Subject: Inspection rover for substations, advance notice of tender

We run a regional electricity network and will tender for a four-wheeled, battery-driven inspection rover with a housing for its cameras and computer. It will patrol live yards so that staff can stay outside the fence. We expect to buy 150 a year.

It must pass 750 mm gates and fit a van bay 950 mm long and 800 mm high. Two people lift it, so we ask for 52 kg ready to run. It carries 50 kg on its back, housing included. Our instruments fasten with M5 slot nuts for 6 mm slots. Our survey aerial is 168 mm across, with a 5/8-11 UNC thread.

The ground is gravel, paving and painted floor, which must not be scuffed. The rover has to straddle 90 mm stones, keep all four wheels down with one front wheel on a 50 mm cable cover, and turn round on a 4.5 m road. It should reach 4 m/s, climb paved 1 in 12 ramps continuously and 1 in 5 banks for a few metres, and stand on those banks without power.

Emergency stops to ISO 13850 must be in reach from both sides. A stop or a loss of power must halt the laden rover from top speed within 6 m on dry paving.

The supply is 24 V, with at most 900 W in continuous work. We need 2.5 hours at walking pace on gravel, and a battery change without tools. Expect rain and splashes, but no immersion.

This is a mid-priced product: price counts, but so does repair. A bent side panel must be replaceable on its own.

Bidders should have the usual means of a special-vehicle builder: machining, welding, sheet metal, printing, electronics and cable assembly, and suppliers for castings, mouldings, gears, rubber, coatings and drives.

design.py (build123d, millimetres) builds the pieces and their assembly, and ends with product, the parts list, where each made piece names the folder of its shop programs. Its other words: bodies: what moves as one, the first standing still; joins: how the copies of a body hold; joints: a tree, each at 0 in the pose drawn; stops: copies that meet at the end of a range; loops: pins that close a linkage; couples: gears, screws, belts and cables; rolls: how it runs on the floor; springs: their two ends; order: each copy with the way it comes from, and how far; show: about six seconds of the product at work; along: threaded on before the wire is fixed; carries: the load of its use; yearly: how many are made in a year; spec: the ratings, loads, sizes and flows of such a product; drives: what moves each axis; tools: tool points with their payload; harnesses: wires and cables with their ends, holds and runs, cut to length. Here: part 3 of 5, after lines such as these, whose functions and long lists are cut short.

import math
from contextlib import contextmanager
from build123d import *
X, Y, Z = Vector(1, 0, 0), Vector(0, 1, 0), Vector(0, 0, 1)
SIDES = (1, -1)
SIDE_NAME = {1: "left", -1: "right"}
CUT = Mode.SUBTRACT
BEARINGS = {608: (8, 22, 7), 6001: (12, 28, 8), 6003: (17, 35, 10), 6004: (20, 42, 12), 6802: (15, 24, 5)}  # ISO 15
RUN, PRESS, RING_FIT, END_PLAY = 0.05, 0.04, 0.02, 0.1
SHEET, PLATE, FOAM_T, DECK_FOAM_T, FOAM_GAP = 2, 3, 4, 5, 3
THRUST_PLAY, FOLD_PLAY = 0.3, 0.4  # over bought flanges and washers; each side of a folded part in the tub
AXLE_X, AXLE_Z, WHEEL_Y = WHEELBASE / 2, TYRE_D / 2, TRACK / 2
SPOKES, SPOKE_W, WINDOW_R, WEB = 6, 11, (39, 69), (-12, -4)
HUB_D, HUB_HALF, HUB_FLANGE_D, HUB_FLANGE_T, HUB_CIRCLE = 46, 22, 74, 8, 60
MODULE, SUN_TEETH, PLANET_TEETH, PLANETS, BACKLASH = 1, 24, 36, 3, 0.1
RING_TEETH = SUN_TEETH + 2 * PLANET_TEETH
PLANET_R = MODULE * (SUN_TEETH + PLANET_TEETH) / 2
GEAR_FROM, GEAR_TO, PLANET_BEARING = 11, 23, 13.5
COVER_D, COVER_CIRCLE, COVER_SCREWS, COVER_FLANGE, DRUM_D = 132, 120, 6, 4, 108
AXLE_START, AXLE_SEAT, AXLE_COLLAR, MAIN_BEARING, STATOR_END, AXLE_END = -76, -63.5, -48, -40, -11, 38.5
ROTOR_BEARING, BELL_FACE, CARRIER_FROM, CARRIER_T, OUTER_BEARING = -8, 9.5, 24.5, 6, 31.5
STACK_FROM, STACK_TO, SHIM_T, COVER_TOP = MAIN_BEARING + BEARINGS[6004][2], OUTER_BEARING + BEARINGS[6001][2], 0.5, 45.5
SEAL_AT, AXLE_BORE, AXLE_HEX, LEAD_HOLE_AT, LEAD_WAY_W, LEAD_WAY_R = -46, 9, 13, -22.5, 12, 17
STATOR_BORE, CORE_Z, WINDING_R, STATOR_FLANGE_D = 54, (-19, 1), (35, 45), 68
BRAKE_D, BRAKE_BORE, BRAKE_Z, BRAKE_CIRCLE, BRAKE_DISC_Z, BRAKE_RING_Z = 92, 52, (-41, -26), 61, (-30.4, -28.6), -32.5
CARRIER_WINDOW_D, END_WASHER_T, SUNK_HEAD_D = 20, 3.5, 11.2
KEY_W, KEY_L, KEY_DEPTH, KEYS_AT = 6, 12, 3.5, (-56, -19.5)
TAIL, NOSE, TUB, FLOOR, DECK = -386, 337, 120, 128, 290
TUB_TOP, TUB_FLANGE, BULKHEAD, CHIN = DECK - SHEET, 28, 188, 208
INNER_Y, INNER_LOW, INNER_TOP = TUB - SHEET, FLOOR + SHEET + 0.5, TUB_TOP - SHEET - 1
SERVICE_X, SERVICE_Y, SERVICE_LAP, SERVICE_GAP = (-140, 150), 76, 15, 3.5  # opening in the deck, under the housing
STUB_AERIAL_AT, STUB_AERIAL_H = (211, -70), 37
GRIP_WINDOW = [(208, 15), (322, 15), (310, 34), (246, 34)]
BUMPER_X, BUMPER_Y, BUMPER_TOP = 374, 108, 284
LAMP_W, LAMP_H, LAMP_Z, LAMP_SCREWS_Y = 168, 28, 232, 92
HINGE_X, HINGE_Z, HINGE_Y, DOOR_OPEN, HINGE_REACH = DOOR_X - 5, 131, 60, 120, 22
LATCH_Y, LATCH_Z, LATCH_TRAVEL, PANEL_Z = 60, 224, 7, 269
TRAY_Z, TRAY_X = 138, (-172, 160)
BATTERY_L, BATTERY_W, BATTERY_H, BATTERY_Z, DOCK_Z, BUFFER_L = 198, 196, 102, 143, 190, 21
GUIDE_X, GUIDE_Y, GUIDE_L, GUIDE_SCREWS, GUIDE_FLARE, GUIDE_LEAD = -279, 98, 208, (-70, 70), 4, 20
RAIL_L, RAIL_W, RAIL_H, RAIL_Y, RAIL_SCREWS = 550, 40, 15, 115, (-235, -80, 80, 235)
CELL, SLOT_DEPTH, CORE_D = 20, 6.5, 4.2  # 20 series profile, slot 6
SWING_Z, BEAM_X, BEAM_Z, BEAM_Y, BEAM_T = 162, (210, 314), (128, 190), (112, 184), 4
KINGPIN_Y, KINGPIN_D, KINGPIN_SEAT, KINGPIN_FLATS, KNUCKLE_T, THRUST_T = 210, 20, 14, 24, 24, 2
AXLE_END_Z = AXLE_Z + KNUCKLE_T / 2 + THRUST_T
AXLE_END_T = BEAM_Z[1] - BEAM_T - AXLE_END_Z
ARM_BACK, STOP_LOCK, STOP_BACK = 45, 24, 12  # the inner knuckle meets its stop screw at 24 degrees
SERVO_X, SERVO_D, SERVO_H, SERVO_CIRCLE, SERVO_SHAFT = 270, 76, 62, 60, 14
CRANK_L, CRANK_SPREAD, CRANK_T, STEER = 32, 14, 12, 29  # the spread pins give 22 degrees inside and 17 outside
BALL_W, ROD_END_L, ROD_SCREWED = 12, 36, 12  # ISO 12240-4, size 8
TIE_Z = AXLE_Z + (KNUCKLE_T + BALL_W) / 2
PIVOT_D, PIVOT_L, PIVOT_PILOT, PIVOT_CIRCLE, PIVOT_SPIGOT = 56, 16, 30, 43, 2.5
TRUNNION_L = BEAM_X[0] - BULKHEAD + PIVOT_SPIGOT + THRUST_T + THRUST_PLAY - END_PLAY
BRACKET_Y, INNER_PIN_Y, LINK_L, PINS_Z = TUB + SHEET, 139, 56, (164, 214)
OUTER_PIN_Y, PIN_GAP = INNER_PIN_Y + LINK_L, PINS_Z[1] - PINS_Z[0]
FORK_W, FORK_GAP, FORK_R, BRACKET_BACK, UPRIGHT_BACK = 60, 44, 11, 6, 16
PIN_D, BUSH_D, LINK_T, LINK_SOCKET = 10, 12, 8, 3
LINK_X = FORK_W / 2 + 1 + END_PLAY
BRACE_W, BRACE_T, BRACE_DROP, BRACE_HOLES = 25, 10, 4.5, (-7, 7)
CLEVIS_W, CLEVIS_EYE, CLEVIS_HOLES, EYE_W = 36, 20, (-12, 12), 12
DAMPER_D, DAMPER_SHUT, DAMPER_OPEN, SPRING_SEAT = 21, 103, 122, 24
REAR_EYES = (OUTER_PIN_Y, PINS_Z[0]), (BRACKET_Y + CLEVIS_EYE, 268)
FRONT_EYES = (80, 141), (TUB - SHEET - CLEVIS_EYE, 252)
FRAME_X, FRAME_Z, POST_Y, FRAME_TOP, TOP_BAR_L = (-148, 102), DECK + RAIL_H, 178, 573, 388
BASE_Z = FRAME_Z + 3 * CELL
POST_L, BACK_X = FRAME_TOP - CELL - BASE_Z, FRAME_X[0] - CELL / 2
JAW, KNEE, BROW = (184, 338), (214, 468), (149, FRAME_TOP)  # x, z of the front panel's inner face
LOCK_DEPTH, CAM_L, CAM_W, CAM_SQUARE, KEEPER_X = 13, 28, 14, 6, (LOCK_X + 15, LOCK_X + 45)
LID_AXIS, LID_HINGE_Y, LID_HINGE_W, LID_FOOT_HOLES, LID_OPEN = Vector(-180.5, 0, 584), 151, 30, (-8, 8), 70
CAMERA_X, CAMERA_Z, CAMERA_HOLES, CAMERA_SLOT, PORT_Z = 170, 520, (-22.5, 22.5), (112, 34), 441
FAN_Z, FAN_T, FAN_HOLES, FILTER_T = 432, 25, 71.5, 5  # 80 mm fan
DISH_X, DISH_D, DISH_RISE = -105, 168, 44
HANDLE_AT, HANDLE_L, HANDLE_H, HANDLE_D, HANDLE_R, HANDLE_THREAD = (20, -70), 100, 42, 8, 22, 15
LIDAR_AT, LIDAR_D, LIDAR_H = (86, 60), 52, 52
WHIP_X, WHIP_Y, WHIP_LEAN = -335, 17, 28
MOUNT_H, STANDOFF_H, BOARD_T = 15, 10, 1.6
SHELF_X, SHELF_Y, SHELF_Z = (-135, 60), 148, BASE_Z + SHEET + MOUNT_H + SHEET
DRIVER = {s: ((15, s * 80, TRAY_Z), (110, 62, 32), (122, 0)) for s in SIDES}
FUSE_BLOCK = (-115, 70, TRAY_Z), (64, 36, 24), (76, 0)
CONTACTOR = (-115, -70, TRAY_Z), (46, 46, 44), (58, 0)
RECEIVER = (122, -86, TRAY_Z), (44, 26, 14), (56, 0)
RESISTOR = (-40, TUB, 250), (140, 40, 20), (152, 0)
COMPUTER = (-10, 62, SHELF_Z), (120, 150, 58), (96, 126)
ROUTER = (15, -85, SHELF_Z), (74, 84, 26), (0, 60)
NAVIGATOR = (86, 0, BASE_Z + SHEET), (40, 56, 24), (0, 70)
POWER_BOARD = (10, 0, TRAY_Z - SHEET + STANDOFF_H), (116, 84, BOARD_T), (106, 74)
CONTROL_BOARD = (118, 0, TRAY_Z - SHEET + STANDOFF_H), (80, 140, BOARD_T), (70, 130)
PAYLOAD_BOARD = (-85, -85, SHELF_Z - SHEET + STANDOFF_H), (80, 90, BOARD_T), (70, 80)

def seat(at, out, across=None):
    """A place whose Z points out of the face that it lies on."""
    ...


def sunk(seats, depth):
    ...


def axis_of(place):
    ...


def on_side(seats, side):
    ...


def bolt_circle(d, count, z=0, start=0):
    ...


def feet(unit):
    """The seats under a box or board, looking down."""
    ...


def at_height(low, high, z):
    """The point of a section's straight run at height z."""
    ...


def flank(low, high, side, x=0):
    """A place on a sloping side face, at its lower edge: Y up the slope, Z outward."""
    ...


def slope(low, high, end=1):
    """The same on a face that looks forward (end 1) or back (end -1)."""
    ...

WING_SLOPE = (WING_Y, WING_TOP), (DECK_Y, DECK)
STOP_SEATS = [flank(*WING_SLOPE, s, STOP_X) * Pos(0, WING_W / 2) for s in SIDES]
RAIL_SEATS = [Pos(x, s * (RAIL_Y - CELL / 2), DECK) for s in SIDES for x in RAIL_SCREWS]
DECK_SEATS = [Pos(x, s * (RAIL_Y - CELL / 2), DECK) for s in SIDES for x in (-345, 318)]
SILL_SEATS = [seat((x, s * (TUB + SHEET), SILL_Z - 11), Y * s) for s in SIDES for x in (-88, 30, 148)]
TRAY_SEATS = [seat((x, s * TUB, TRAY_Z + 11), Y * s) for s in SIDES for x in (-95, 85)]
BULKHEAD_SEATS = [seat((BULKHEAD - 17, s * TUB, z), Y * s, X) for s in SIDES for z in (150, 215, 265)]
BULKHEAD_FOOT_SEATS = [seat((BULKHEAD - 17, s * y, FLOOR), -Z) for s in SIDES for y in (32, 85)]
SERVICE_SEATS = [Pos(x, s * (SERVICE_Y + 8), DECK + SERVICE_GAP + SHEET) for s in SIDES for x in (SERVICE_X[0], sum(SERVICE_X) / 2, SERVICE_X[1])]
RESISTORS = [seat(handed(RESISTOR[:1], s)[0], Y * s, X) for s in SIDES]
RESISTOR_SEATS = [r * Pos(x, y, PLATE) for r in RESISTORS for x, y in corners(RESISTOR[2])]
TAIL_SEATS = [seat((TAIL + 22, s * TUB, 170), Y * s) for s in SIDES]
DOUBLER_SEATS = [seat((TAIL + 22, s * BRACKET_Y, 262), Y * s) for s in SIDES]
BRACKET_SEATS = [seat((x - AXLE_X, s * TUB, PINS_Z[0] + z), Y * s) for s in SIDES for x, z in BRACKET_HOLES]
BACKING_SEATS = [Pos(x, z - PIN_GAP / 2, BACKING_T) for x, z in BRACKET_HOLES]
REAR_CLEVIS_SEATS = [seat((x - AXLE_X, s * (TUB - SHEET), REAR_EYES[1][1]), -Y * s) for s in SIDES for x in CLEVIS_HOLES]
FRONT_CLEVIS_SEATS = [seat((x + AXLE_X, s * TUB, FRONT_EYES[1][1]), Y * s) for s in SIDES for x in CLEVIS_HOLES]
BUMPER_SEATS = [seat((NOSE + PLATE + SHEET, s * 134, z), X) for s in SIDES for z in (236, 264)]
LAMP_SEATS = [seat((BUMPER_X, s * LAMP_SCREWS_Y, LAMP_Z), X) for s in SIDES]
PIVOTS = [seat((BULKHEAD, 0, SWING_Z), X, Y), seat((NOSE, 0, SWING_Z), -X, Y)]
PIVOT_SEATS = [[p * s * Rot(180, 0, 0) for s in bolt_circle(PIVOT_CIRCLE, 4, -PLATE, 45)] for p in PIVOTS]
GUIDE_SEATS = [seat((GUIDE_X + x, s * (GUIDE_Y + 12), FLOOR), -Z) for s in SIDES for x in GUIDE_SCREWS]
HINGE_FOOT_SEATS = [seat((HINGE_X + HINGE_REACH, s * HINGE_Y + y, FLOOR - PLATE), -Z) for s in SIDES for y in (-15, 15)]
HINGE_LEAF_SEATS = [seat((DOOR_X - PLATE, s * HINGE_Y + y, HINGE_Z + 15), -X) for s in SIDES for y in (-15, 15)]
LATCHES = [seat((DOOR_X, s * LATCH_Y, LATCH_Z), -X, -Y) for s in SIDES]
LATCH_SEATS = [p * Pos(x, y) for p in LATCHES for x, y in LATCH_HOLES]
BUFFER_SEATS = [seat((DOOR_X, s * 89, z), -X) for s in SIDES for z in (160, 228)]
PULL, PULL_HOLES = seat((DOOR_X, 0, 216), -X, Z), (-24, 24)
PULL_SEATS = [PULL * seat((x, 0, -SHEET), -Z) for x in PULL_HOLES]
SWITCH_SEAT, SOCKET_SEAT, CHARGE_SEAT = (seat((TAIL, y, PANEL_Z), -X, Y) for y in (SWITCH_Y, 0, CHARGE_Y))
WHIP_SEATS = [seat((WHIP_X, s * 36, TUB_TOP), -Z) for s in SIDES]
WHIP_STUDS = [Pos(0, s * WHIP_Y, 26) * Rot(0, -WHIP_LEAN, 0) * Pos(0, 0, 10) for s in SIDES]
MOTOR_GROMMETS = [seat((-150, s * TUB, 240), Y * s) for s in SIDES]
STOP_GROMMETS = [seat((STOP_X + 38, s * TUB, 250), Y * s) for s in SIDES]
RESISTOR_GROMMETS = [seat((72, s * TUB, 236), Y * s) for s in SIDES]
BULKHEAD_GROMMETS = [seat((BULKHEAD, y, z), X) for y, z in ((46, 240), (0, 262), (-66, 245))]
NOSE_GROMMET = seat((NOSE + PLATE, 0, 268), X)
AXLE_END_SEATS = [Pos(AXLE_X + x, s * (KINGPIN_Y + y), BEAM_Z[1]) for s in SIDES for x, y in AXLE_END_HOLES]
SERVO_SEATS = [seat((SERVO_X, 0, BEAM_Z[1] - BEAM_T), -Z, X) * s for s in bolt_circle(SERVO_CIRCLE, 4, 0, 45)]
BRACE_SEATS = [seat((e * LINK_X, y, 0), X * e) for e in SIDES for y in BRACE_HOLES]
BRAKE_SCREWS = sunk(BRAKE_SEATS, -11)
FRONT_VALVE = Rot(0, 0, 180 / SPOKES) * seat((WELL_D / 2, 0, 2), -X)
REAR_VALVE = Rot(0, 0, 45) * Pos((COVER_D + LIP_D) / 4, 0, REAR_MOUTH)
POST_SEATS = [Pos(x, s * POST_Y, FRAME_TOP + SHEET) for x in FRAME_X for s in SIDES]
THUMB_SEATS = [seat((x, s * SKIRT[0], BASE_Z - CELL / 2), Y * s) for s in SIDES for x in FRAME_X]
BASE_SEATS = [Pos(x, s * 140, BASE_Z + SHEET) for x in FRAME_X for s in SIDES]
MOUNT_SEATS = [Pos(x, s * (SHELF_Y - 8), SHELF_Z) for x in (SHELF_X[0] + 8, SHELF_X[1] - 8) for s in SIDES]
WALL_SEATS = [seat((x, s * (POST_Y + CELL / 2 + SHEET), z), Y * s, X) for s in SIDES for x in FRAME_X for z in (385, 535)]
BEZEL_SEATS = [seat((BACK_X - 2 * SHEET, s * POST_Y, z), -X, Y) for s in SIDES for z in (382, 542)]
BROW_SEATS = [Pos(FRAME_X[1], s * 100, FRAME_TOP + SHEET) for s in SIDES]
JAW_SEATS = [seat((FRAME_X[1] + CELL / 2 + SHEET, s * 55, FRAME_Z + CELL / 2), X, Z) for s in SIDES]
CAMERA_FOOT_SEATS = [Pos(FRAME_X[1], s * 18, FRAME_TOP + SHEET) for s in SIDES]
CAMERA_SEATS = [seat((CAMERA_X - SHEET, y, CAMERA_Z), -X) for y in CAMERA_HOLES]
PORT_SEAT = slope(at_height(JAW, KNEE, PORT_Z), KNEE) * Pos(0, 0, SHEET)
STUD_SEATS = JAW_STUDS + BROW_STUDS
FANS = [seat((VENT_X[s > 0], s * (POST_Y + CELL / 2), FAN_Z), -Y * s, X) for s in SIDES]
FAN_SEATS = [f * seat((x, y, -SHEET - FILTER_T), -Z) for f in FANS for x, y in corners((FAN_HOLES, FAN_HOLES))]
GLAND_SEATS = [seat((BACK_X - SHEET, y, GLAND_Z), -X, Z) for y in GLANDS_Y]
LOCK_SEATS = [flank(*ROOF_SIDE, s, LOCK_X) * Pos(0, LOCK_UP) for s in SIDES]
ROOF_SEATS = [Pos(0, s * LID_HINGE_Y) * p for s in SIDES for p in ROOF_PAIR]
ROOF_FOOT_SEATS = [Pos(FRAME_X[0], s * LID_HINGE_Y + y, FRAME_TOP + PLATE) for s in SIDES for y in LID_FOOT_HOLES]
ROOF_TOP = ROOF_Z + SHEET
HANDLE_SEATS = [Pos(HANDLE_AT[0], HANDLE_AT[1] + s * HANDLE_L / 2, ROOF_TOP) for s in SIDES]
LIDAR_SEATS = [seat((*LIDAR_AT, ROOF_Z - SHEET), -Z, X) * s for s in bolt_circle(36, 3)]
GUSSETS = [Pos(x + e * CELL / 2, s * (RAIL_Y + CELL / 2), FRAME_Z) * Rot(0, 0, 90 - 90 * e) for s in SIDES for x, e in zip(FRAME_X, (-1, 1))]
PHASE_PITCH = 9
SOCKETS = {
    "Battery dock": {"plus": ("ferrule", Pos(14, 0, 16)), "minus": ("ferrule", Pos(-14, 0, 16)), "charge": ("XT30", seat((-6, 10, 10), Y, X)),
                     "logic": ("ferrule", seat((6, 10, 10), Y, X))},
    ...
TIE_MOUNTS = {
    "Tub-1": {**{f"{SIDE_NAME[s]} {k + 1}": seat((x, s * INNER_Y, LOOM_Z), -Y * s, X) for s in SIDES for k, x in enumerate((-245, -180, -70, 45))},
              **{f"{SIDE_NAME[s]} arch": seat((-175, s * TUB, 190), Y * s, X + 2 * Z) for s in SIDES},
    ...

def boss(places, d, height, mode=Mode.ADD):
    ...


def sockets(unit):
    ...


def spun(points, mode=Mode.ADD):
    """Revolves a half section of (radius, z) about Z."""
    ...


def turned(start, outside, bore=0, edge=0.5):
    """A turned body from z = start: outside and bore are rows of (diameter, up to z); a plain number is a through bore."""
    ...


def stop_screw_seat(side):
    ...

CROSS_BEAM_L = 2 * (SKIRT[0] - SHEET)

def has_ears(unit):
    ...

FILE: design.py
def make_camera_face():
    with BuildPart() as face:
        with BuildSketch():
            SlotOverall(88, 23)
            for x, d in ((-32, 10), (-17, 9), (11, 12), (33, 9)):
                with Locations((x, 0)):
                    Circle(d / 2, mode=CUT)
        extrude(amount=1)
    return face.part


def make_port_camera():
    with BuildPart() as camera:
        spun([(0, -24), (6, -24), (6, 0), (8.5, 0), (8.5, 4), (6, 5), (3, 6.5), (0, 7)])
    return camera.part


def make_lidar():
    with BuildPart() as lidar:
        turned(0, [(LIDAR_D, 12), (LIDAR_D - 4, 14), (LIDAR_D, LIDAR_H)], edge=0)
        fillet(lidar.edges().sort_by(Axis.Z)[-1], 9)
        boss([seat((LIDAR_D / 2 - 5, 0, 30), X)], 26, 6, CUT)
        boss(bolt_circle(36, 3), 3, 8, CUT)
        spun([(22, 0), (24.8, 0), (24.8, 1.5), (22, 1.5)], CUT)  # groove for an O-ring 44 x 2
        sockets("Lidar")
    return lidar.part


def make_dish_base():
    with BuildPart() as base:
        spun([(0, 20), (7.9375, 20), (7.9375, 4), (18, 4), (18, 26), (66, DISH_RISE), (DISH_D / 2 - 2, DISH_RISE), (DISH_D / 2, DISH_RISE + 2),
              (DISH_D / 2, DISH_RISE + 6), (0, DISH_RISE + 6)])
    return base.part


def make_radome():
    with BuildPart() as dome:
        with BuildSketch(Plane.XZ):
            with BuildLine():
                Polyline((0, 26), (0, 0), (DISH_D / 2 - 1, 0), (DISH_D / 2 - 1, 7))
                RadiusArc((0, 26), (DISH_D / 2 - 1, 7), 191)
            make_face()
        revolve(axis=Axis.Z)
    return dome.part


# ---------------------------------------------------------------- Assembly: each copy's place, body, joins and way in, in the order of the work
# Metal threads without a locknut take medium threadlocker, the suns retaining compound, the hub covers' faces and the bolts through the roof
# liquid gasket, and each gear stage 15 g of lithium EP grease; the kingpins' nuts are drawn to 60 N m; not listed

places, bodies, joins, benches, tie_mounts = {}, {"frame": []}, [], [[]], {}
joints, stops, loops, couples, springs, drives, wheels = [], [], [], [], [], [], []


def step(copies, way):
    """A way that is longer than a unit gives the travel; otherwise a screw travels its length, and any other piece a short way."""
    name = copies[0].rpartition("-")[0]
    usual = int(name.rpartition("x")[2]) + 2 if " screw M" in name else 6 if "Clinch" in name else 20
    benches[-1].append({"put": copies, "from": [round(v, 5) for v in way.normalized()], "travel": round(way.length) if way.length > 2 else usual})


def copy_of(name, place, body="frame"):
    places.setdefault(name, []).append(place)
    bodies.setdefault(body, []).append(f"{name}-{len(places[name])}")
    return bodies[body][-1]


def fit(name, at, body="frame", way=None, **held):
    """Puts a copy at each place, from along its Z unless a way is given. held: press, glue or snap, and the copy that it is joined to."""
    for place in at if isinstance(at, list) else [at]:
        copy = copy_of(name, place, body)
        step([copy], axis_of(place) if way is None else way)
        joins.extend([copy, other, how] for how, other in held.items())
    return copy


def fit_unit(way, *parts):
    """Puts the parts of one bought unit, each as (name, place, body)."""
    copies = [copy_of(*part) for part in parts]
    step(copies, way)
    return copies


@contextmanager
def bench(name, way):
    """What is fitted inside is built aside, and then comes in as one."""
    benches.append([])
    yield
    steps = benches.pop()
    benches[-1].append({"group": name, "steps": steps})
    step(["@" + name], way)


def clinch(d, seats, grip, sheet, body="frame"):
    fit(f"Clinch nut M{d}", [s * Rot(180, 0, 0) for s in sunk(seats, grip)], body, press=sheet)


def slot_nuts(seats, grip, along, reach):
    """Nuts slid into a profile from its end, which lies short of reach."""
    for s in sorted(sunk(seats, grip), key=lambda s: s.position.dot(along)):
        fit("Slot nut", seat(s.position, axis_of(s), along), way=along * (reach - s.position.dot(along)))


def stick_mounts(copy, body="frame"):
    for name, place in TIE_MOUNTS[copy].items():
        tie_mounts[name] = fit("Tie mount", place, body, glue=copy)


def backnut(name, place, grip, body="frame"):
    fit(name, place * Pos(0, 0, -grip) * Rot(180, 0, 0), body)


def bearing(size, place, way, inner_body, outer_body):
    return fit_unit(way, (f"Bearing {size} inner ring", place, inner_body), (f"Bearing {size} outer ring", place, outer_body))


def hinge(name, on, moves, at, axis, **more):
    joints.append({"name": name, "type": "hinge", "on": on, "moves": moves, "at": list(at), "axis": list(axis), **more})


def ear_seats(unit):
    return [Pos(s.position + Z * PLATE) for s in feet(unit)]


def box_on_plate(name, unit):
    fit(name, Pos(unit[0]))
    fit("Button screw M4x8", ear_seats(unit) if has_ears(unit) else sunk(feet(unit), -SHEET))


def board_on_plate(name, unit, plate):
    fit("Standoff", [Pos(s.position - Z * STANDOFF_H) for s in feet(unit)], way=-Z, press=plate)
    fit(name, Pos(unit[0]))
    fit("Button screw M3x8", [Pos(s.position + Z * BOARD_T) for s in feet(unit)])


def swing_to(length, pivot, eyes):
    """The angle through which the lower eye turns about a pivot until the damper has that length."""
    low, high = (complex(*eye) - complex(*pivot) for eye in eyes)
    corner = [math.acos((abs(low) ** 2 + abs(high) ** 2 - side ** 2) / (2 * abs(low) * abs(high))) for side in (abs(high - low), length)]
    return round(math.degrees(corner[0] - corner[1]), 2)


def fit_damper(name, x, side, eyes, moved):
    low, high = (Vector(x, side * y, z) for y, z in eyes)
    up, length = (high - low).normalized(), math.dist(*eyes)
    pair = fit_unit(up, ("Damper body", seat(high, -up, X), name), ("Damper rod", seat(low, up, X), name + " rod"))
    spring = fit("Front spring" if x > 0 else "Rear spring", seat(low + up * SPRING_SEAT, up, X), name, up * length)
    fit("Preload collar", seat(high - up * SPRING_SEAT, up, X), name, up * 40)
    hinge(name, "frame", name, high, X)
    joints.append({"name": name + " stroke", "type": "slide", "on": name, "moves": name + " rod", "at": list(high - up * 67), "axis": list(up),
                   "range": [length - DAMPER_OPEN, length - DAMPER_SHUT]})
    loops.append({"between": [name + " rod", moved], "at": list(low), "axis": list(X)})
    springs.append({"copy": spring, "from": [name, list(high - up * SPRING_SEAT)], "to": [name + " rod", list(low + up * SPRING_SEAT)]})
    return pair


def fit_clevis(x, side, eyes):
    eye, end = Vector(x, side * eyes[1][0], eyes[1][1]), math.copysign(1, x)
    fit("Damper clevis", seat(eye, X, -Y * side * end), way=Z * 30)
    head = seat(eye + X * end * CLEVIS_W / 2, X * end)
    fit("Cap screw M8x50", head)
    backnut("Locknut M8", head, CLEVIS_W)


def fit_tub():
    tub = fit("Tub", Pos())
    clinch(5, RAIL_SEATS + DECK_SEATS, 2 * SHEET, tub)
    clinch(4, SILL_SEATS, 2 * SHEET, tub)
    clinch(4, HINGE_FOOT_SEATS + RESISTOR_SEATS, PLATE + SHEET, tub)
    clinch(6, BUMPER_SEATS, PLATE + 2 * SHEET, tub)
    fit("Wall grommet", MOTOR_GROMMETS)
    fit("Fine wall grommet", STOP_GROMMETS + RESISTOR_GROMMETS)
    fit("Braking resistor", RESISTORS)
    fit("Button screw M4x8", RESISTOR_SEATS)
    with bench("electronics tray", X * 540):
        tray = fit("Tray", Pos())
        dock = seat((TRAY_X[0] + SHEET, 0, DOCK_Z), X, Y)
        ears = [dock * Pos(s * 32, 0, 4) for s in SIDES]
        clinch(4, TRAY_SEATS, 2 * SHEET + FOLD_PLAY, tray)
        clinch(4, ears, 4 + SHEET, tray)
        fit("Battery dock", dock)
        fit("Button screw M4x10", ears)
        for name, unit in (("Motor driver", DRIVER[1]), ("Motor driver", DRIVER[-1]), ("Fuse block", FUSE_BLOCK), ("Contactor", CONTACTOR),
                           ("Radio receiver", RECEIVER)):
            clinch(4, ear_seats(unit), PLATE + SHEET, tray)
            box_on_plate(name, unit)
        board_on_plate("Power board", POWER_BOARD, tray)
        board_on_plate("Control board", CONTROL_BOARD, tray)
    fit("Button screw M4x8", TRAY_SEATS)
    with bench("bulkhead", X * 190):
        bulkhead = fit("Bulkhead", Pos())
        clinch(5, sunk(BULKHEAD_SEATS, FOLD_PLAY) + BULKHEAD_FOOT_SEATS, SHEET + PLATE, bulkhead)
        fit("Plate grommet", BULKHEAD_GROMMETS[0])
        fit("Fine plate grommet", BULKHEAD_GROMMETS[1:])
        fit_pivot(0)
    fit("Button screw M5x10", BULKHEAD_FOOT_SEATS + BULKHEAD_SEATS)
    fit("Bulkhead seal", Pos(), way=X, glue=bulkhead)
    fit("Battery guide", [Pos(GUIDE_X, s * GUIDE_Y, FLOOR + SHEET) * Rot(0, 0, 90 - 90 * s) for s in SIDES], way=-X * 220)
    fit("Tapping screw", GUIDE_SEATS)
    stick_mounts(tub)
    stick_mounts(bulkhead)


def fit_pivot(k):
    housing = fit("Pivot housing", PIVOTS[k])
    fit("Pivot bush", PIVOTS[k] * Pos(0, 0, PIVOT_L), press=housing)
    fit("Button screw M5x14", PIVOT_SEATS[k])


def fit_front_wheel(side):
    name, knuckle = f"{SIDE_NAME[side]} front wheel", f"{SIDE_NAME[side]} knuckle"
    at, out, width = seat((AXLE_X, side * WHEEL_Y, AXLE_Z), Y * side, X), Y * side, BEARINGS[6003][2]
    with bench(name, out * 90):
        hub = fit("Front hub", at, name)
        joins.append([bearing(6003, at * Pos(0, 0, -HUB_HALF), -out, knuckle, name)[1], hub, "press"])
        fit("Bearing spacer", at * Pos(0, 0, width - HUB_HALF), knuckle, out * 40)
        joins.append([bearing(6003, at * Pos(0, 0, HUB_HALF - width), out, knuckle, name)[1], hub, "press"])
        rim = fit("Front rim", at, name, out * 60)
        fit("Button screw M5x16", [at * s for s in bolt_circle(HUB_CIRCLE, SPOKES, WEB[1])], name)
        fit("Front valve", at * FRONT_VALVE, name, -axis_of(at * FRONT_VALVE) * 30, press=rim)
        wheels.append([name, fit("Tyre", at, name, out * 80, press=rim)])
    fit("Washer M12", at * Pos(0, 0, HUB_HALF), knuckle)
    fit("Locknut M12", at * Pos(0, 0, HUB_HALF + 2), knuckle)
    fit("Wheel disc", at, name, snap=rim)
    hinge(name, knuckle, name, at.position, Y)

def fit_front_axle():
    axle, crank_z = "front axle", TIE_Z + BALL_W / 2
    reach = min(abs(swing_to(length, (0, SWING_Z), FRONT_EYES)) for length in (DAMPER_SHUT, DAMPER_OPEN))
    hinge("axle swing", "frame", axle, (AXLE_X, 0, SWING_Z), X, range=[-reach, reach], holds_by="load")
    hinge("steering", axle, "steering crank", (SERVO_X, 0, BEAM_Z[1]), Z, range=[-STEER, STEER])
    with bench(axle, X * 160):
        fit("Axle beam", Pos(), axle)
        for x, way in zip(BEAM_X, (-X, X)):
            fit("Trunnion", seat((x, 0, SWING_Z), way), axle)
            inside = seat(Vector(x, 0, SWING_Z) - way * BEAM_T, -way)
            fit("Washer M10", inside, axle)
            fit("Button screw M10x16", inside * Pos(0, 0, 2), axle)
        servo = Pos(SERVO_X, 0, BEAM_Z[1])
        motor = fit_unit(Z * 40, ("Steering servo", servo, axle), ("Steering servo output", servo, "steering crank"))
        drives.append({"joint": "steering", "by": motor, "rated": 15, "peak": 36, "speed": 120})
        fit("Button screw M5x14", SERVO_SEATS, axle)
        fit("Steering crank", Pos(SERVO_X, 0, crank_z), "steering crank", -Z)
        fit("Wide washer", seat((SERVO_X, 0, crank_z), -Z), "steering crank")
        fit("Button screw M5x12", seat((SERVO_X, 0, crank_z - 1.5), -Z), "steering crank")
        for side in SIDES:
            knuckle, tie = f"{SIDE_NAME[side]} knuckle", f"{SIDE_NAME[side]} tie rod"
            king = Pos(AXLE_X, side * KINGPIN_Y, 0)
            end = fit(f"Axle end {SIDE_NAME[side]}", king * Pos(0, 0, AXLE_END_Z), axle, -Z)
            fit("Cap screw M8x12", king * Pos(0, 0, AXLE_END_Z) * stop_screw_seat(side), axle)
            fit("Button screw M6x16", on_side(AXLE_END_SEATS, side), axle)
            fit("Kingpin bush", [king * Pos(0, 0, AXLE_END_Z + AXLE_END_T), king * seat((0, 0, AXLE_END_Z), -Z)], axle, press=end)
            fit("Kingpin", king * Pos(0, 0, AXLE_Z + KNUCKLE_T / 2), knuckle, Z * 90)
            eyes = Vector(SERVO_X - CRANK_L, side * CRANK_SPREAD, TIE_Z), Vector(AXLE_X - ARM_BACK, side * KINGPIN_Y, TIE_Z)
            along = (eyes[1] - eyes[0]).normalized()
            with bench(tie, -Z * 45):
                fit("Tie rod", seat((eyes[0] + eyes[1]) / 2, along), tie)
                for eye, way, ball in zip(eyes, (along, -along), ("steering crank", knuckle)):
                    fit("Thin nut M8", seat(eye + way * ROD_END_L, way, X.cross(way).cross(way)), tie, -way)
                    fit_unit(-way, ("Rod end", seat(eye, Z, way), tie), ("Rod end ball", Pos(eye), ball))
            fit("Cap screw M8x25", seat(eyes[0] - Z * BALL_W / 2, -Z), "steering crank")
            fit("Knuckle", king * Pos(0, 0, AXLE_Z) * Rot(90 - 90 * side, 0, 0), knuckle, -Z)
            fit("Kingpin washer", king * seat((0, 0, AXLE_Z - KNUCKLE_T / 2), -Z), knuckle, -Z * 25)
            fit("Locknut M12", king * seat((0, 0, AXLE_Z - KNUCKLE_T / 2 - 2.5), -Z), knuckle)
            fit("Stub axle", seat((AXLE_X, side * WHEEL_Y, AXLE_Z), Y * side), knuckle)
            fit("Cap screw M8x25", Pos(eyes[1] + Z * BALL_W / 2), knuckle)
            hinge(f"{SIDE_NAME[side]} kingpin", axle, knuckle, (AXLE_X, side * KINGPIN_Y, AXLE_END_Z + AXLE_END_T / 2), Z)
            hinge(tie, "steering crank", tie, eyes[0], Z)  # both ends are ball joints that work in one plane
            loops.append({"between": [tie, knuckle], "at": list(eyes[1]), "axis": list(Z)})
            bar = seat((AXLE_X, side * FRONT_EYES[0][0], FRONT_EYES[0][1]), X)
            with bench(f"{SIDE_NAME[side]} front strut", -Z * 150):
                pair = fit_damper(f"{SIDE_NAME[side]} front damper", AXLE_X, side, FRONT_EYES, axle)
                fit("Damper bar", bar, axle, -X * 60)
                fit("Bar sleeve", bar * Pos(0, 0, EYE_W / 2 + END_PLAY), axle, X * 35)
            fit("Button screw M6x12", [seat((x, *tuple(bar.position)[1:]), way) for x, way in zip(BEAM_X, (-X, X))], axle)
            fit_clevis(AXLE_X, side, FRONT_EYES)
            stops.append({"joint": "axle swing", "at": side * reach, "between": pair})
    keep = seat((BEAM_X[0] - TRUNNION_L, 0, SWING_Z), -X)  # the rear pivot locates the axle both ways; the front one floats by 1 mm
    fit("Thrust washer", seat((BULKHEAD - PIVOT_SPIGOT, 0, SWING_Z), -X), axle, -X * 8)
    fit("Large washer M10", keep, axle, -X * 8)
    fit("Button screw M10x16", keep * Pos(0, 0, 2.5), axle)
    fit("Clevis plate", [seat((AXLE_X, s * TUB, FRONT_EYES[1][1]), Y * s, Z) for s in SIDES])
    fit("Button screw M5x14", sunk(FRONT_CLEVIS_SEATS, -PLATE))


def fit_hub_motor(side, at):
    word, out = SIDE_NAME[side], Y * side
    fixed, wheel, rotor = f"{word} upright", f"{word} rear wheel", f"{word} rotor"

    def on_axle(z):
        return at * Pos(0, 0, z)

    axle = fit("Hub axle", at, fixed)
    with bench(f"{word} inner cover", out * 95):
        cover = fit("Inner cover", at, wheel)
        joins.append([bearing(6004, on_axle(MAIN_BEARING), out, fixed, wheel)[1], cover, "press"])
        fit("Shaft seal", on_axle(SEAL_AT), wheel, -out, press=cover)
    fit("Key", [at * seat((10 - KEY_DEPTH, 0, z), X, Z) for z in KEYS_AT], fixed)
    with bench(f"{word} stator", out * 90):
        hub = fit("Stator hub", at, fixed)
        stator = fit("Stator", at, fixed, glue=hub)
        fit_unit(-out, ("Brake", at, fixed), ("Brake disc", at, rotor))
        fit("Cap screw M3x16", [at * s for s in BRAKE_SCREWS], fixed)
    fit("Encoder head", on_axle(STATOR_END), fixed, out * 60, glue=hub)
    fit("Lead seal", on_axle(AXLE_START) * Rot(180, 0, 0), fixed, press=axle)
    fit("Stator collar", at, fixed, out * 60)
    with bench(rotor, out * 80):
        bell = fit("Rotor bell", at, rotor)
        sun = fit("Sun gear", at, rotor, press=bell)
        for k in (1, 0):
            joins.append([bearing(6802, on_axle(ROTOR_BEARING + k * BEARINGS[6802][2]), -out, fixed, rotor)[1], bell, "press"])
        fit("Encoder ring", on_axle(ROTOR_BEARING + 0.5), rotor, -out, glue=bell)
        magnets = fit("Rotor", at, rotor, -out * 35, glue=bell)
        fit("Brake ring", at, rotor, -out, glue=magnets)
    fit("Rotor sleeve", on_axle(ROTOR_BEARING + 2 * BEARINGS[6802][2]), fixed, out * 45)
    planets = {}
    with bench(f"{word} carrier", out * 35):
        carrier = fit("Planet carrier", at, fixed)
        for k, centre in enumerate(at * s for s in bolt_circle(2 * PLANET_R, PLANETS)):
            name = f"{word} planet {k + 1}"
            pin = fit("Planet pin", centre, fixed, -out, press=carrier)
            with bench(name, -out):
                planets[name] = fit("Planet gear", centre * Rot(0, 0, 180 / PLANET_TEETH), name)
                inner, outer = bearing(608, centre * Pos(0, 0, PLANET_BEARING), -out, fixed, name)
                fit("Bore circlip", centre * seat((0, 0, PLANET_BEARING), -Z), name, snap=planets[name])
            fit("Pin circlip", centre * seat((0, 0, PLANET_BEARING), -Z), fixed, snap=pin)
            joins.extend([[inner, pin, "press"], [outer, planets[name], "press"]])
            hinge(name, fixed, name, (centre * Pos(0, 0, PLANET_BEARING)).position, Y)
    bearing(6001, on_axle(OUTER_BEARING), out, fixed, wheel)
    fit("End washer", on_axle(STACK_TO), fixed)
    fit("Countersunk screw M5x16", on_axle(STACK_TO + END_WASHER_T), fixed)
    fit("Shim ring", on_axle(STACK_TO), wheel)
    rim = fit("Rear rim", at, wheel, out * 80)
    ring = fit("Ring gear", at, wheel, out * 35)
    fit("Outer cover", at, wheel)
    fit("Cap screw M5x45", [at * s for s in bolt_circle(COVER_CIRCLE, COVER_SCREWS, GEAR_TO + COVER_FLANGE)], wheel)
    fit("Rear valve", at * REAR_VALVE, wheel)
    wheels.append([wheel, fit("Tyre", at, wheel, out * 95, press=rim)])
    fit("Wheel disc", at, wheel, snap=rim)
    hinge(wheel, fixed, wheel, at.position, Y)
    hinge(rotor, fixed, rotor, at.position, Y)
    couples.extend({"follows": name, "drive": wheel, "ratio": RING_TEETH / PLANET_TEETH, "between": [gear, ring]} for name, gear in planets.items())
    couples.append({"follows": rotor, "drive": name, "ratio": -PLANET_TEETH / SUN_TEETH, "between": [sun, planets[name]]})
    drives.append({"joint": wheel, "by": [stator, magnets], "rated": 9.5, "peak": 24, "speed": 2000, "brake": True})


def fit_rear_corner(side):
    word, out = SIDE_NAME[side], Y * side
    upright, links = f"{word} upright", (f"{word} lower link", f"{word} upper link")
    at = seat((-AXLE_X, side * WHEEL_Y, AXLE_Z), out, Z)

    def pin_at(y, z, x=0, way=X):
        return seat((x - AXLE_X, side * y, z), way, out)

    def bushes(y, fork, body):
        fit("Link bush", [pin_at(y, z, e * FORK_W / 2, X * e) for z in PINS_Z for e in SIDES], body, press=fork)

    travel = [swing_to(length, (INNER_PIN_Y, PINS_Z[0]), REAR_EYES) for length in (DAMPER_OPEN, DAMPER_SHUT)]
    hinge(f"{word} suspension", "frame", links[0], pin_at(INNER_PIN_Y, PINS_Z[0]).position, X * side, range=travel, holds_by="load")
    hinge(links[1], "frame", links[1], pin_at(INNER_PIN_Y, PINS_Z[1]).position, X)
    hinge(upright, links[0], upright, pin_at(OUTER_PIN_Y, PINS_Z[0]).position, X)
    loops.append({"between": [upright, links[1]], "at": list(pin_at(OUTER_PIN_Y, PINS_Z[1]).position), "axis": list(X)})
    fit("Doubler", Pos(0, (side - 1) * (TUB + SHEET / 2)), way=out)
    bracket = fit("Suspension bracket", pin_at(INNER_PIN_Y, PINS_Z[0], way=X * side), way=out)
    fit("Button screw M6x25", sunk(on_side(BRACKET_SEATS, side), -SHEET - BRACKET_BACK))
    backing = seat((-AXLE_X, side * INNER_Y, sum(PINS_Z) / 2), -out, X)
    fit("Backing plate", backing)
    fit("Locknut M6", [backing * s for s in BACKING_SEATS])
    bushes(INNER_PIN_Y, bracket, "frame")
    with bench(f"{word} rear strut", out * 40):
        pair = fit_damper(f"{word} rear damper", -AXLE_X, side, REAR_EYES, links[0])
        fit_clevis(-AXLE_X, side, REAR_EYES)
    fit("Button screw M5x12", on_side(REAR_CLEVIS_SEATS, side), way=-out * 60)
    stops.extend({"joint": f"{word} suspension", "at": end, "between": pair} for end in travel)
    fit("Eye spacer", [pin_at(OUTER_PIN_Y, PINS_Z[0], e * (EYE_W / 2 + END_PLAY), X * e) for e in SIDES], links[0], out)
    with bench(f"{word} drive", out * 60):
        fit_hub_motor(side, at)
        bushes(OUTER_PIN_Y, fit("Upright", pin_at(OUTER_PIN_Y, PINS_Z[0], way=X * side), upright, -out * 35), upright)
        for name, z in (("Washer M16", 0), ("Thin nut M16", 3)):
            fit(name, at * Pos(0, 0, AXLE_COLLAR - UPRIGHT_BACK - z) * Rot(180, 0, 0), upright)
    for link, z in zip(links, PINS_Z):
        fit("Link pin", [pin_at(y, z) for y in (INNER_PIN_Y, OUTER_PIN_Y)], link, -X * 80)
        for e in SIDES:
            middle = pin_at(INNER_PIN_Y + LINK_L / 2, z, e * (LINK_X + LINK_T), -X * e) * Rot(0, 0, 90 - 90 * e * side)
            fit("Lower link" if link == links[0] else "Link", middle, link, X * e)
            fit("Button screw M6x16", [pin_at(y, z, e * (LINK_X + LINK_T), X * e) for y in (INNER_PIN_Y, OUTER_PIN_Y)], link)
    brace = Pos(-AXLE_X, side * (INNER_PIN_Y + LINK_L / 2), PINS_Z[0] - BRACE_DROP)
    fit("Link brace", brace, links[0], -Z)
    fit("Button screw M5x20", [brace * s for s in sunk(BRACE_SEATS, -LINK_T)], links[0])


def fit_tail():
    with bench("tail", -X * 40):
        plate = fit("Tail plate", Pos())
        fit("Tail seal", Pos(), glue=plate)
        fit("Door seal", Pos(), way=-X, glue=plate)
        clinch(4, TAIL_SEATS + sunk(DOUBLER_SEATS, SHEET), 2 * SHEET + FOLD_PLAY, plate)
        for name, place in (("Power switch", SWITCH_SEAT), ("Payload socket", SOCKET_SEAT), ("Charge socket", CHARGE_SEAT)):
            fit(name, place)
            backnut("Panel nut M16", place, SHEET)
    fit("Button screw M4x10", TAIL_SEATS + DOUBLER_SEATS)


def fit_covers():
    with bench("nose", X * 30):
        fit("Nose plate", Pos())
        fit("Plate grommet", NOSE_GROMMET)
        fit_pivot(1)
    with bench("bumper", X):
        fit("Bumper", Pos())
        fit("Light bar", seat((BUMPER_X - SHEET, 0, LAMP_Z), X, Y), way=-X)
        fit("Button screw M4x10", LAMP_SEATS)
    fit("Button screw M6x12", BUMPER_SEATS)
    with bench("deck", Z * 70):
        deck = fit("Deck", Pos())
        clinch(4, SERVICE_SEATS, SERVICE_GAP + 2 * SHEET, deck)
        for side, place in zip(SIDES, STOP_SEATS):
            fit("Stop button", place)
            backnut("Panel nut M22", place, SHEET)
            fit(f"Grip trim {SIDE_NAME[side]}", flank(*WING_SLOPE, side, GRIP_WINDOW[0][0]), glue=deck)
        fit("Whip base", Pos(WHIP_X, 0, DECK))
        fit("Button screw M4x8", WHIP_SEATS)
        fit("Stub aerial", Pos(*STUB_AERIAL_AT, DECK))
        backnut("Panel nut M12", Pos(*STUB_AERIAL_AT, DECK), SHEET)
        fit("Service seal", Pos(), glue=deck)
    fit("Button screw M5x8", DECK_SEATS)
    for side in SIDES:  # the stop buttons are wired from below before the sills close the wings
        fit(f"Sill {SIDE_NAME[side]}", Pos(), way=Y * side)
    fit("Button screw M4x8", SILL_SEATS)
    fit("Service cover", Pos())
    fit("Button screw M4x10", SERVICE_SEATS)
    for side in SIDES:
        rail = fit("Rail", Pos(0, side * RAIL_Y, DECK) * Rot(0, 0, 90 - 90 * side))
        fit("Cap screw M5x16", sunk(on_side(RAIL_SEATS, side), SLOT_DEPTH + 0.5 - RAIL_H))
        slot_nuts([g * Pos(20, 0) for g in on_side(GUSSETS, side)], 0, X, RAIL_L / 2 + 10)
        for e in SIDES:
            fit("Rail cap", Pos(e * RAIL_L / 2, side * RAIL_Y, DECK) * Rot(0, 0, 90 - 90 * e), way=X * e, press=rail)
    fit("Gusset", GUSSETS)
    fit("Button screw M5x8", [g * Pos(20, 0, PLATE) for g in GUSSETS])


def fit_battery():
    door = "battery door"
    pack = fit("Battery", Pos(TRAY_X[0], 0, BATTERY_Z), "battery", -X * 230)
    unlatched = {f"{word} latch": LATCH_TRAVEL for word in SIDE_NAME.values()}
    with bench(door, -X):
        leaf = fit("Battery door", Pos(), door)
        clinch(4, HINGE_LEAF_SEATS, PLATE + SHEET, leaf, door)
        fit("Battery buffer", [s * Rot(180, 0, 0) for s in sunk(BUFFER_SEATS, SHEET)], door)
        fit("Door pull", PULL, door)
        fit("Button screw M4x8", PULL_SEATS + BUFFER_SEATS, door)
        for side, place in zip(SIDES, LATCHES):
            name, knuckle = f"{SIDE_NAME[side]} latch", Pos(HINGE_X, side * HINGE_Y, HINGE_Z)
            pair = fit_unit(-X, ("Door hinge foot", knuckle, "frame"), ("Door hinge leaf", knuckle, door))
            latch = fit_unit(X, ("Latch case", place, door), ("Latch bolt", place, name))
            joints.append({"name": name, "type": "slide", "on": door, "moves": name, "at": list(place.position), "axis": list(-Z),
                           "range": [0, LATCH_TRAVEL], "holds_by": latch})
        fit("Button screw M3x8", LATCH_SEATS, door)
        fit("Button screw M4x8", HINGE_LEAF_SEATS, door)
    benches[-1][-1] = {"put": ["@" + door], "path": [[0, 0, -6], [-40, 0, 0]]}
    fit("Button screw M4x8", HINGE_FOOT_SEATS)
    hinge(door, "frame", door, (HINGE_X, 0, HINGE_Z), -Y, range=[0, DOOR_OPEN], after=unlatched, holds_by=["Latch bolt-1", "Tail plate-1"])
    stops.append({"joint": door, "at": DOOR_OPEN, "between": pair})
    joints.append({"name": "battery", "type": "slide", "on": "frame", "moves": "battery", "at": [GUIDE_X, 0, BATTERY_Z + 4], "axis": list(-X),
                   "range": [0, 260], "comes_out": True, "after": {**unlatched, door: DOOR_OPEN}})
    stops.append({"joint": "battery", "at": 0, "between": [pack, "Tray-1"]})


def fit_lid():
    lid = "lid"
    for side in SIDES:
        pair = fit_unit(Z, ("Lid hinge foot", Pos(0, side * LID_HINGE_Y), "frame"), ("Lid hinge leaf", Pos(0, side * LID_HINGE_Y), lid))
    fit("Button screw M5x8", ROOF_FOOT_SEATS)
    with bench("roof", Z):
        stick_mounts(fit("Roof", Pos(), lid), lid)
        fit("Sensor plate", Pos(), lid)
        with bench("handle", Z):
            fit("Handle", Pos(*HANDLE_AT, ROOF_TOP), lid)
            fit("Thin nut M8", HANDLE_SEATS, lid, -Z)
        for place in HANDLE_SEATS:
            backnut("Locknut M8", place, 2 * SHEET, lid)
        lidar, dish = Pos(*LIDAR_AT, ROOF_TOP), Pos(DISH_X, 0, ROOF_TOP)
        fit("Lidar O-ring", lidar, lid)
        fit_unit(Z, ("Lidar", lidar, lid), ("Lidar window", lidar * seat((LIDAR_D / 2 - 5, 0, 30), X), lid))
        fit("Button screw M3x10", LIDAR_SEATS, lid)
        fit("Aerial seat", dish, lid)
        fit_unit(Z, ("Satellite aerial", dish, lid), ("Radome", dish * Pos(0, 0, DISH_RISE + 6), lid))
        backnut("Aerial bolt", dish, 2 * SHEET, lid)
        fit("Lock plate", LOCK_SEATS, lid)
        for side, place in zip(SIDES, LOCK_SEATS):
            name, out = f"{SIDE_NAME[side]} lock", axis_of(place)
            lock = seat(place.position, out, X)
            unit = fit_unit(out * 30, ("Lock barrel", lock, lid), ("Lock core", lock, name))
            backnut("Panel nut M16", lock, SHEET, lid)
            fit("Lock cam", lock * Pos(0, 0, -LOCK_DEPTH - END_PLAY), name, -out)
            backnut("Button screw M4x8", lock, LOCK_DEPTH + END_PLAY + SHEET, name)
            hinge(name, lid, name, place.position, out * side, range=[0, 90], holds_by=unit)
    benches[-1][-1] = {"put": ["@roof"], "path": [[-16, 0, 0], [0, 0, 50]]}
    fit("Black screw M4x8", ROOF_SEATS, lid)
    hinge(lid, "frame", lid, LID_AXIS, -Y, range=[0, LID_OPEN], after={f"{word} lock": 90 for word in SIDE_NAME.values()}, holds_by=pair)
    stops.append({"joint": lid, "at": LID_OPEN, "between": ["Roof-1", pair[0]]})


def fit_housing():
    ties = [g * seat((PLATE, 0, CELL / 2), X) for g in GUSSETS]

    def near(seats, x):
        return [s for s in seats if abs(s.position.X - x) < CELL]

    with bench("housing", Z * 40):
        base = fit("Base plate", Pos())
        clinch(4, ear_seats(NAVIGATOR), PLATE + SHEET, base)
        for x in FRAME_X:
            fit("Cross beam", seat((x, 0, (FRAME_Z + BASE_Z) / 2), -Y, X), way=-Z)
            slot_nuts(near(ties + sunk(BASE_SEATS + JAW_SEATS, SHEET - PLATE), x), PLATE, Y, CROSS_BEAM_L / 2 + 10)
            fit("Button screw M5x8", near(BASE_SEATS, x))
            for side in SIDES:
                fit("Post", Pos(x, side * POST_Y, BASE_Z + POST_L / 2))
                fit("Wide washer", seat((x, side * POST_Y, FRAME_Z), -Z))
                fit("Cap screw M5x70", seat((x, side * POST_Y, FRAME_Z - 1.5), -Z))
            slot_nuts(near(WALL_SEATS + sunk(BEZEL_SEATS, SHEET), x), SHEET, Z, FRAME_TOP)
        box_on_plate("Inertial navigator", NAVIGATOR)
        fit("Rubber mount", sunk(MOUNT_SEATS, SHEET + MOUNT_H))
        fit("Button screw M4x8", [s * Rot(180, 0, 0) for s in sunk(MOUNT_SEATS, SHELF_Z - BASE_Z)])
        with bench("shelf", Z * 190):
            shelf = fit("Shelf", Pos())
            box_on_plate("Computer", COMPUTER)
            box_on_plate("Router", ROUTER)
            board_on_plate("Payload board", PAYLOAD_BOARD, shelf)
        fit("Button screw M4x8", MOUNT_SEATS)
        fit("Top bar", [seat((x, 0, FRAME_TOP - CELL / 2), -Y, X) for x in FRAME_X], way=Z)
        slot_nuts(BROW_SEATS + CAMERA_FOOT_SEATS + sunk(ROOF_FOOT_SEATS, PLATE - SHEET), SHEET, Y, TOP_BAR_L / 2 + 10)
        for side, place in zip(SIDES, FANS):  # both blow filtered air inward, and it leaves under the eaves
            name = f"{SIDE_NAME[side]} fan"
            with bench(name, Y * side * 60):
                fit(f"Fan wall {SIDE_NAME[side]}", Pos())
                motor = fit_unit(-Y * side, ("Fan", place, "frame"), ("Fan impeller", place, name))
                fit("Fan filter", place * seat((0, 0, -SHEET), -Z))
                fit("Cap screw M4x40", on_side(FAN_SEATS, side))
                for head in on_side(FAN_SEATS, side):
                    backnut("Locknut M4", head, FILTER_T + SHEET + FAN_T)
            hinge(name, "frame", name, (place * Pos(0, 0, FAN_T / 2)).position, Y)
            drives.append({"joint": name, "by": motor, "rated": 0.004, "peak": 0.008, "speed": 18000})
        fit("Button screw M5x8", WALL_SEATS)
        with bench("rear panel", -X):
            fit("Rear panel", Pos())
            for name, place in zip(("Blind gland", "Aerial gland", "Blind gland", "Cable gland"), GLAND_SEATS):
                fit(name, place)
                backnut("Gland nut", place, SHEET)
        fit("Bezel", Pos(), way=-X)
        fit("Button screw M5x10", BEZEL_SEATS)
        for copy in ("Computer-1", "Fan wall left-1", "Rear panel-1"):
            stick_mounts(copy)
        with bench("camera", Z * 75):
            fit("Camera bracket", Pos())
            camera = seat((CAMERA_X, 0, CAMERA_Z), X, Y)
            fit_unit(X, ("Depth camera", camera), ("Depth camera face", camera * Pos(0, 0, 24)))
            fit("Button screw M3x5", CAMERA_SEATS)
        fit("Button screw M5x8", CAMERA_FOOT_SEATS)
        with bench("front", X * 110):
            front = fit("Front panel", Pos())
            for stud in sunk(STUD_SEATS, SHEET):
                fit("Stud", stud, way=-axis_of(stud), press=front)
            for side in SIDES:
                fit(f"Corner panel {SIDE_NAME[side]}", Pos(), way=axis_of(STUD_SEATS[0]))
            fit("Locknut M4", sunk(STUD_SEATS, -SHEET))
            fit("Camera gasket", slope(at_height(KNEE, BROW, CAMERA_Z + 0.5), BROW), way=-X, glue=front)
            fit("Port camera", PORT_SEAT)
            backnut("Panel nut M12", PORT_SEAT, SHEET)
        fit("Button screw M5x8", BROW_SEATS + JAW_SEATS)
        for side in SIDES:
            fit(f"Side panel {SIDE_NAME[side]}", Pos(), way=Y * side)
        fit("Thumb screw", THUMB_SEATS)
        fit("Cap screw M5x35", POST_SEATS)
        fit_lid()
    for place in ties:
        out = axis_of(place)
        benches[-1].append({"put": [copy_of("Button screw M5x8", place)], "path": [list(out * 10), list(Z * 2), list(out * 90)]})
    fit("Whip aerial", [Pos(WHIP_X, 0, DECK) * s for s in WHIP_STUDS])
    fit("Payload plug", SOCKET_SEAT * Pos(0, 0, 4) * Rot(0, 0, 180))


fit_tub()
fit_front_axle()
for flank_side in SIDES:
    fit_rear_corner(flank_side)
fit_tail()
fit_covers()
for flank_side in SIDES:
    fit_front_wheel(flank_side)
fit_battery()
fit_housing()


#
# Drive bus     24 V, 38 A    battery, dock, 60 A slow fuse, contactor, power board; 35 A fuse for each driver, 7.5 A for the steering
#               peak 90 A     for the 2 s of a full-torque start; protection board, dock and contactor bear 100 A
# Logic         24 V, 4.5 A   10 A fuse, power switch, control board; its converters give 5 V 0.5 A and 3.3 V
# Payload       24 V, 3 A     5 A fuse on the control board, tail socket, umbilical, payload board; its converter gives 12 V 1 A
# Charge        29 V, 10 A    tail socket, dock, the battery's protection board
#
# Hub motors, their Hall sensors and encoders   motor drivers                    motor leads, through the hollow axles
# Motor drivers                                 power J2, J3; control J3, J4     drive supply, drive CAN
# Steering servo with its encoder               power J4, control J5             steering
# Braking resistors                             choppers of the motor drivers    resistor: they take what a full battery refuses
# Hub brakes                                    control J12, J13                 motor leads
# Precharge and bus voltage                     control J14, power J5            precharge
# Stop buttons, contactor                       control J6, J7; J8               stop, coil
# Light bar, radio receiver                     control J9, J10                  lamp, receiver
# Computer, router, fans                        payload J2 to J5                 computer, router, fan
# Cameras, lidar, inertial navigator            computer, USB                    one cable each
# Satellite aerial, LTE whips                   navigator, router                aerials
#
# The stop buttons in series feed contactor, precharge and brakes: either one drops the drive bus and lets the springs close both brakes.
# The controller closes the contactor once the bus has charged through 15 ohms, and keeps the brakes on if the bus fails to fall after a stop.

harnesses = []
CHASSIS_WIRED, HOUSING_WIRED = "@bumper", "@front"
MAIN, DRIVE, SUPPLY, SIGNAL = "AWG8 silicone", "AWG12 silicone", "AWG18 silicone", "AWG24"
SLIT = {"fitted_in_place": True}  # the plug passes the bare hole and the slit grommet goes round the leads afterwards
CAN = ("H", "yellow"), ("L", "green")


def place_of(copy):
    name, _, number = copy.rpartition("-")
    return places[name][int(number) - 1]


def terminal(copy, kind, place, **more):
    """An end at a place in the copy's own coordinates."""
    mouth = Plane(place_of(copy) * place)
    return {"on": copy, "by": kind, "at": list(mouth.origin), "out": list(mouth.z_dir), "row": list(mouth.x_dir), **more}


def socket(unit, name, number=1, **more):
    return terminal(f"{unit}-{number}", *SOCKETS[unit][name], **more)


def header(board, ref, **more):
    return {"board": f"{board} board-1", "ref": ref, **more}


def tied(d, *names, **more):
    """Ties round a bundle of that diameter."""
    tops = {name: Plane(place_of(tie_mounts[name])).offset(5.1 + d / 2) for name in names}
    return {name: {"tie": tie_mounts[name], "at": list(top.origin), "along": list(top.x_dir), **more} for name, top in tops.items()}


def gland(copy):
    return {"gland": {"by": copy, "at": list((place_of(copy) * Pos(0, 0, 8.5)).position), "along": list(X)}}


def covered(cover, *via):
    return {"via": list(via), "cover": cover}


def harness(name, after, ends, runs, wires=(), holds=None, cables=()):
    harnesses.append({"name": name, "after": after, "ends": ends, "holds": holds or {}, "runs": runs, "wires": list(wires), "cables": list(cables)})


def pin_to_pin(size, amps, *cores):
    return [[net, f"a.{pin}", f"b.{pin}", f"{size} {colour}", amps] for pin, (net, colour) in enumerate(cores, 1)]


def coax(start, end):
    return {"kind": "coax RG174", "d": 2.8, "from": start, "to": end}


def wire_supply():
    harness("Battery plus", CHASSIS_WIRED, {"a": socket("Battery dock", "plus"), "b": socket("Fuse block", "in")},
            [["a", 110, [-105, 30, 200], "b"]], pin_to_pin(MAIN, 42, ("BATTERY", "red")))
    harness("Fused plus", CHASSIS_WIRED, {"a": socket("Fuse block", "main"), "b": socket("Contactor", "in")},
            [["a", 185, [-122, 0, 228], "b"]], pin_to_pin(MAIN, 38, ("MAIN", "red")))
    harness("Drive bus", CHASSIS_WIRED, {"bus": header("Power", "J1"), "plus": socket("Contactor", "out"), "minus": socket("Battery dock", "minus")},
            [["bus", 125, [-92, -20, 180], [-98, -45, 212], "plus"], ["bus", 90, "minus"]],
            [["VBUS", "plus.1", "bus.2", f"{MAIN} red", 38], ["GND", "minus.1", "bus.1", f"{MAIN} black", 38]])
    harness("Charge", CHASSIS_WIRED, {"a": terminal("Charge socket-1", "solder", seat((0, 0, -18), -Z, X), pitch=5), "b": socket("Battery dock", "charge")},
            [["a", 140, "right 1", 66, "right 2", 150, [-150, -55, 262], "b"]], pin_to_pin("AWG16 silicone", 10, ("GND", "black"), ("CHARGE", "red")),
            tied(5, "right 1", "right 2"))
    harness("Coil", CHASSIS_WIRED, {"a": header("Control", "J8"), "b": socket("Contactor", "coil")},
            [["a", 185, [84, -50, 250], "right 4", 117, "right 3", 125, [-108, -80, 250], "b"]],
            pin_to_pin(SIGNAL, 0.13, ("COIL", "orange"), ("COIL_LOW", "brown")), tied(2.4, "right 3", "right 4"))
    harness("Precharge", CHASSIS_WIRED, {"a": header("Control", "J14", keyed="by length"), "b": header("Power", "J5")},
            [["a", 135, [40, -38, 188], "b"]], pin_to_pin(SIGNAL, 0.15, ("PRECHARGE", "orange"), ("GND", "black")))
    harness("Main loom", CHASSIS_WIRED,
            {"switch": terminal("Power switch-1", "solder", seat((0, 0, -28), -Z, X), pitch=5), "fuse": socket("Fuse block", "accessory"),
             "tail": terminal("Payload socket-1", "solder", seat((0, 0, -16), -Z, X), pitch=2.5), "minus": socket("Battery dock", "logic"),
             "logic": header("Control", "J1"), "payload": header("Control", "J2")},
            [["switch", 125, "left 1"], ["tail", 180, "left 1"],
             covered("braid", "left 1", 66, "left 2", 112, "left 3", 117, "left 4"), ["left 2", 140, [-140, 80, 240], "fuse"],
             ["minus", 175, [-130, 50, 255], "left 3"], ["left 4", 145, "logic"], ["left 4", 165, "payload"]],
            [["ACCESSORY", "fuse.1", "switch.1", f"{SUPPLY} red", 4.5], ["+24V", "switch.2", "logic.1", f"{SUPPLY} orange", 4.5],
             ["GND", "minus.1", "logic.2", f"{SUPPLY} black", 4.5], ["PAYLOAD", "payload.1", "tail.1", "AWG20 red", 3],
             ["GND", "payload.2", "tail.2", "AWG20 black", 3],
             *[[f"CAN1{line}", f"payload.{pin}", f"tail.{pin}", f"{SIGNAL} {colour}", 0.05] for pin, (line, colour) in enumerate(CAN, 3)]],
            tied(6.5, "left 1", "left 2", "left 3", "left 4"))

def wire_flank(side, number, supply, can, stop, brake, nets):
    word = SIDE_NAME[side]
    harness(f"Drive supply {word}", CHASSIS_WIRED, {"a": header("Power", supply, keyed="by length"), "b": socket("Motor driver", "supply", number)},
            [["a", 105, [51, side * 52, 212], "b"]], pin_to_pin(DRIVE, 17, ("GND", "black"), (word.upper(), "red")))
    harness(f"Drive CAN {word}", CHASSIS_WIRED, {"a": header("Control", can, keyed="one bus, any socket"), "b": socket("Motor driver", "CAN", number)},
            [covered("twisted", "a", 90, "b")], pin_to_pin(SIGNAL, 0.05, *[("CAN2" + line, colour) for line, colour in CAN], ("GND", "black")))
    harness(f"Resistor {word}", CHASSIS_WIRED,
            {"a": terminal(f"Braking resistor-{number}", "lead", seat((RESISTOR[1][0] / 2, 0, 14), X, Y)),
             "b": socket("Motor driver", "resistor", number, **SLIT)},
            [["a", 135 if side > 0 else 150, [60, side * 134, 243], list(on_side(RESISTOR_GROMMETS, side)[0].position), "b"]],
            pin_to_pin("AWG18 PTFE", 8, ("DUMP+", "white"), ("DUMP-", "white")))
    sensors = (("+5V", "red"), ("GND", "black"), ("HALL_U", "yellow"), ("HALL_V", "green"), ("HALL_W", "blue"), ("A", "white"), ("B", "grey"),
               ("NTC", "brown"))  # the encoder head's lead joins the stator's in the hub's window
    later = {"after": CHASSIS_WIRED}  # threaded through the axle while the hub is open, and plugged once the drive hangs on the body
    harness(f"Motor leads {word}", f"@{word} stator",
            {"motor": terminal(f"Stator-{number}", "lead", seat((-WINDING_R[0], -1.5, LEAD_HOLE_AT), X, Y), pitch=0.5),
             "brake": terminal(f"Brake-{number}", "lead", seat((-BRAKE_CIRCLE / 2, 4, BRAKE_Z[1]), X + Z, Y), pitch=1),
             "phases": socket("Motor driver", "V", number, pitch=PHASE_PITCH, **later), "sensors": socket("Motor driver", "sensors", number, **SLIT, **later),
             "release": header("Control", brake, keyed="by length", **SLIT, **later)},
            [{"via": ["motor", 18, "window"], "dressed": True}, {"via": ["brake", 15, "window"], "dressed": True},
             {"via": ["window", 62, [-AXLE_X, side * (WHEEL_Y + LEAD_HOLE_AT), AXLE_Z], "axle"], "dressed": True, "cover": "sleeve"},
             covered("sleeve", "axle", 165, [-255, side * 155, AXLE_Z], [-205, side * 135, 148], f"{word} arch", 150, [-152, side * 138, 232],
                     list(on_side(MOTOR_GROMMETS, side)[0].position), [-135, side * 96, 238], f"{word} drive"),
             [f"{word} drive", 105, "phases"], [f"{word} drive", 110, "sensors"], [f"{word} drive", 118, f"{word} brake", 130, "release"]],
            [*[[phase, f"motor.{pin}", f"phases.{pin}", f"AWG14 PTFE {colour}", 17] for pin, (phase, colour) in
               enumerate(zip("UVW", ("yellow", "green", "blue")), 1)],
             *[[net, f"motor.{pin + 3}", f"sensors.{pin}", f"AWG28 PTFE {colour}", 0.05] for pin, (net, colour) in enumerate(sensors, 1)],
             *[[net, f"brake.{pin}", f"release.{pin}", "AWG26 PTFE violet", 0.42] for pin, net in enumerate(("COIL", f"BRAKE{number}"), 1)]],
            {"window": {"at": [-AXLE_X, side * (WHEEL_Y + LEAD_HOLE_AT), AXLE_Z - LEAD_WAY_R], "along": list(Z), "body": f"{word} upright"},
             "axle": {"by": f"Lead seal-{number}", "at": [-AXLE_X, side * (WHEEL_Y + AXLE_START + 5), AXLE_Z], "along": list(Y),
                      "after": f"Lead seal-{number}"},
             **tied(7, f"{word} arch", f"{word} drive", **later), **tied(2, f"{word} brake", **later)})
    button = place_of(f"Stop button-{number}").inverse() * seat((STOP_SEATS[number - 1] * Pos(0, 0, -21)).position + X * 9.5, X, Z)
    harness(f"Stop {word}", CHASSIS_WIRED,
            {"a": header("Control", stop, keyed="by length"), "b": terminal(f"Stop button-{number}", "screw", button, pitch=4, after="@deck")},
            [["a", 85, f"{word} stop", 130, [152, side * 100, 250], list(on_side(STOP_GROMMETS, side)[0].position), "b"]],
            pin_to_pin(SIGNAL, 1.1, *zip(nets, ("red", "orange"))), tied(2.4, f"{word} stop"))
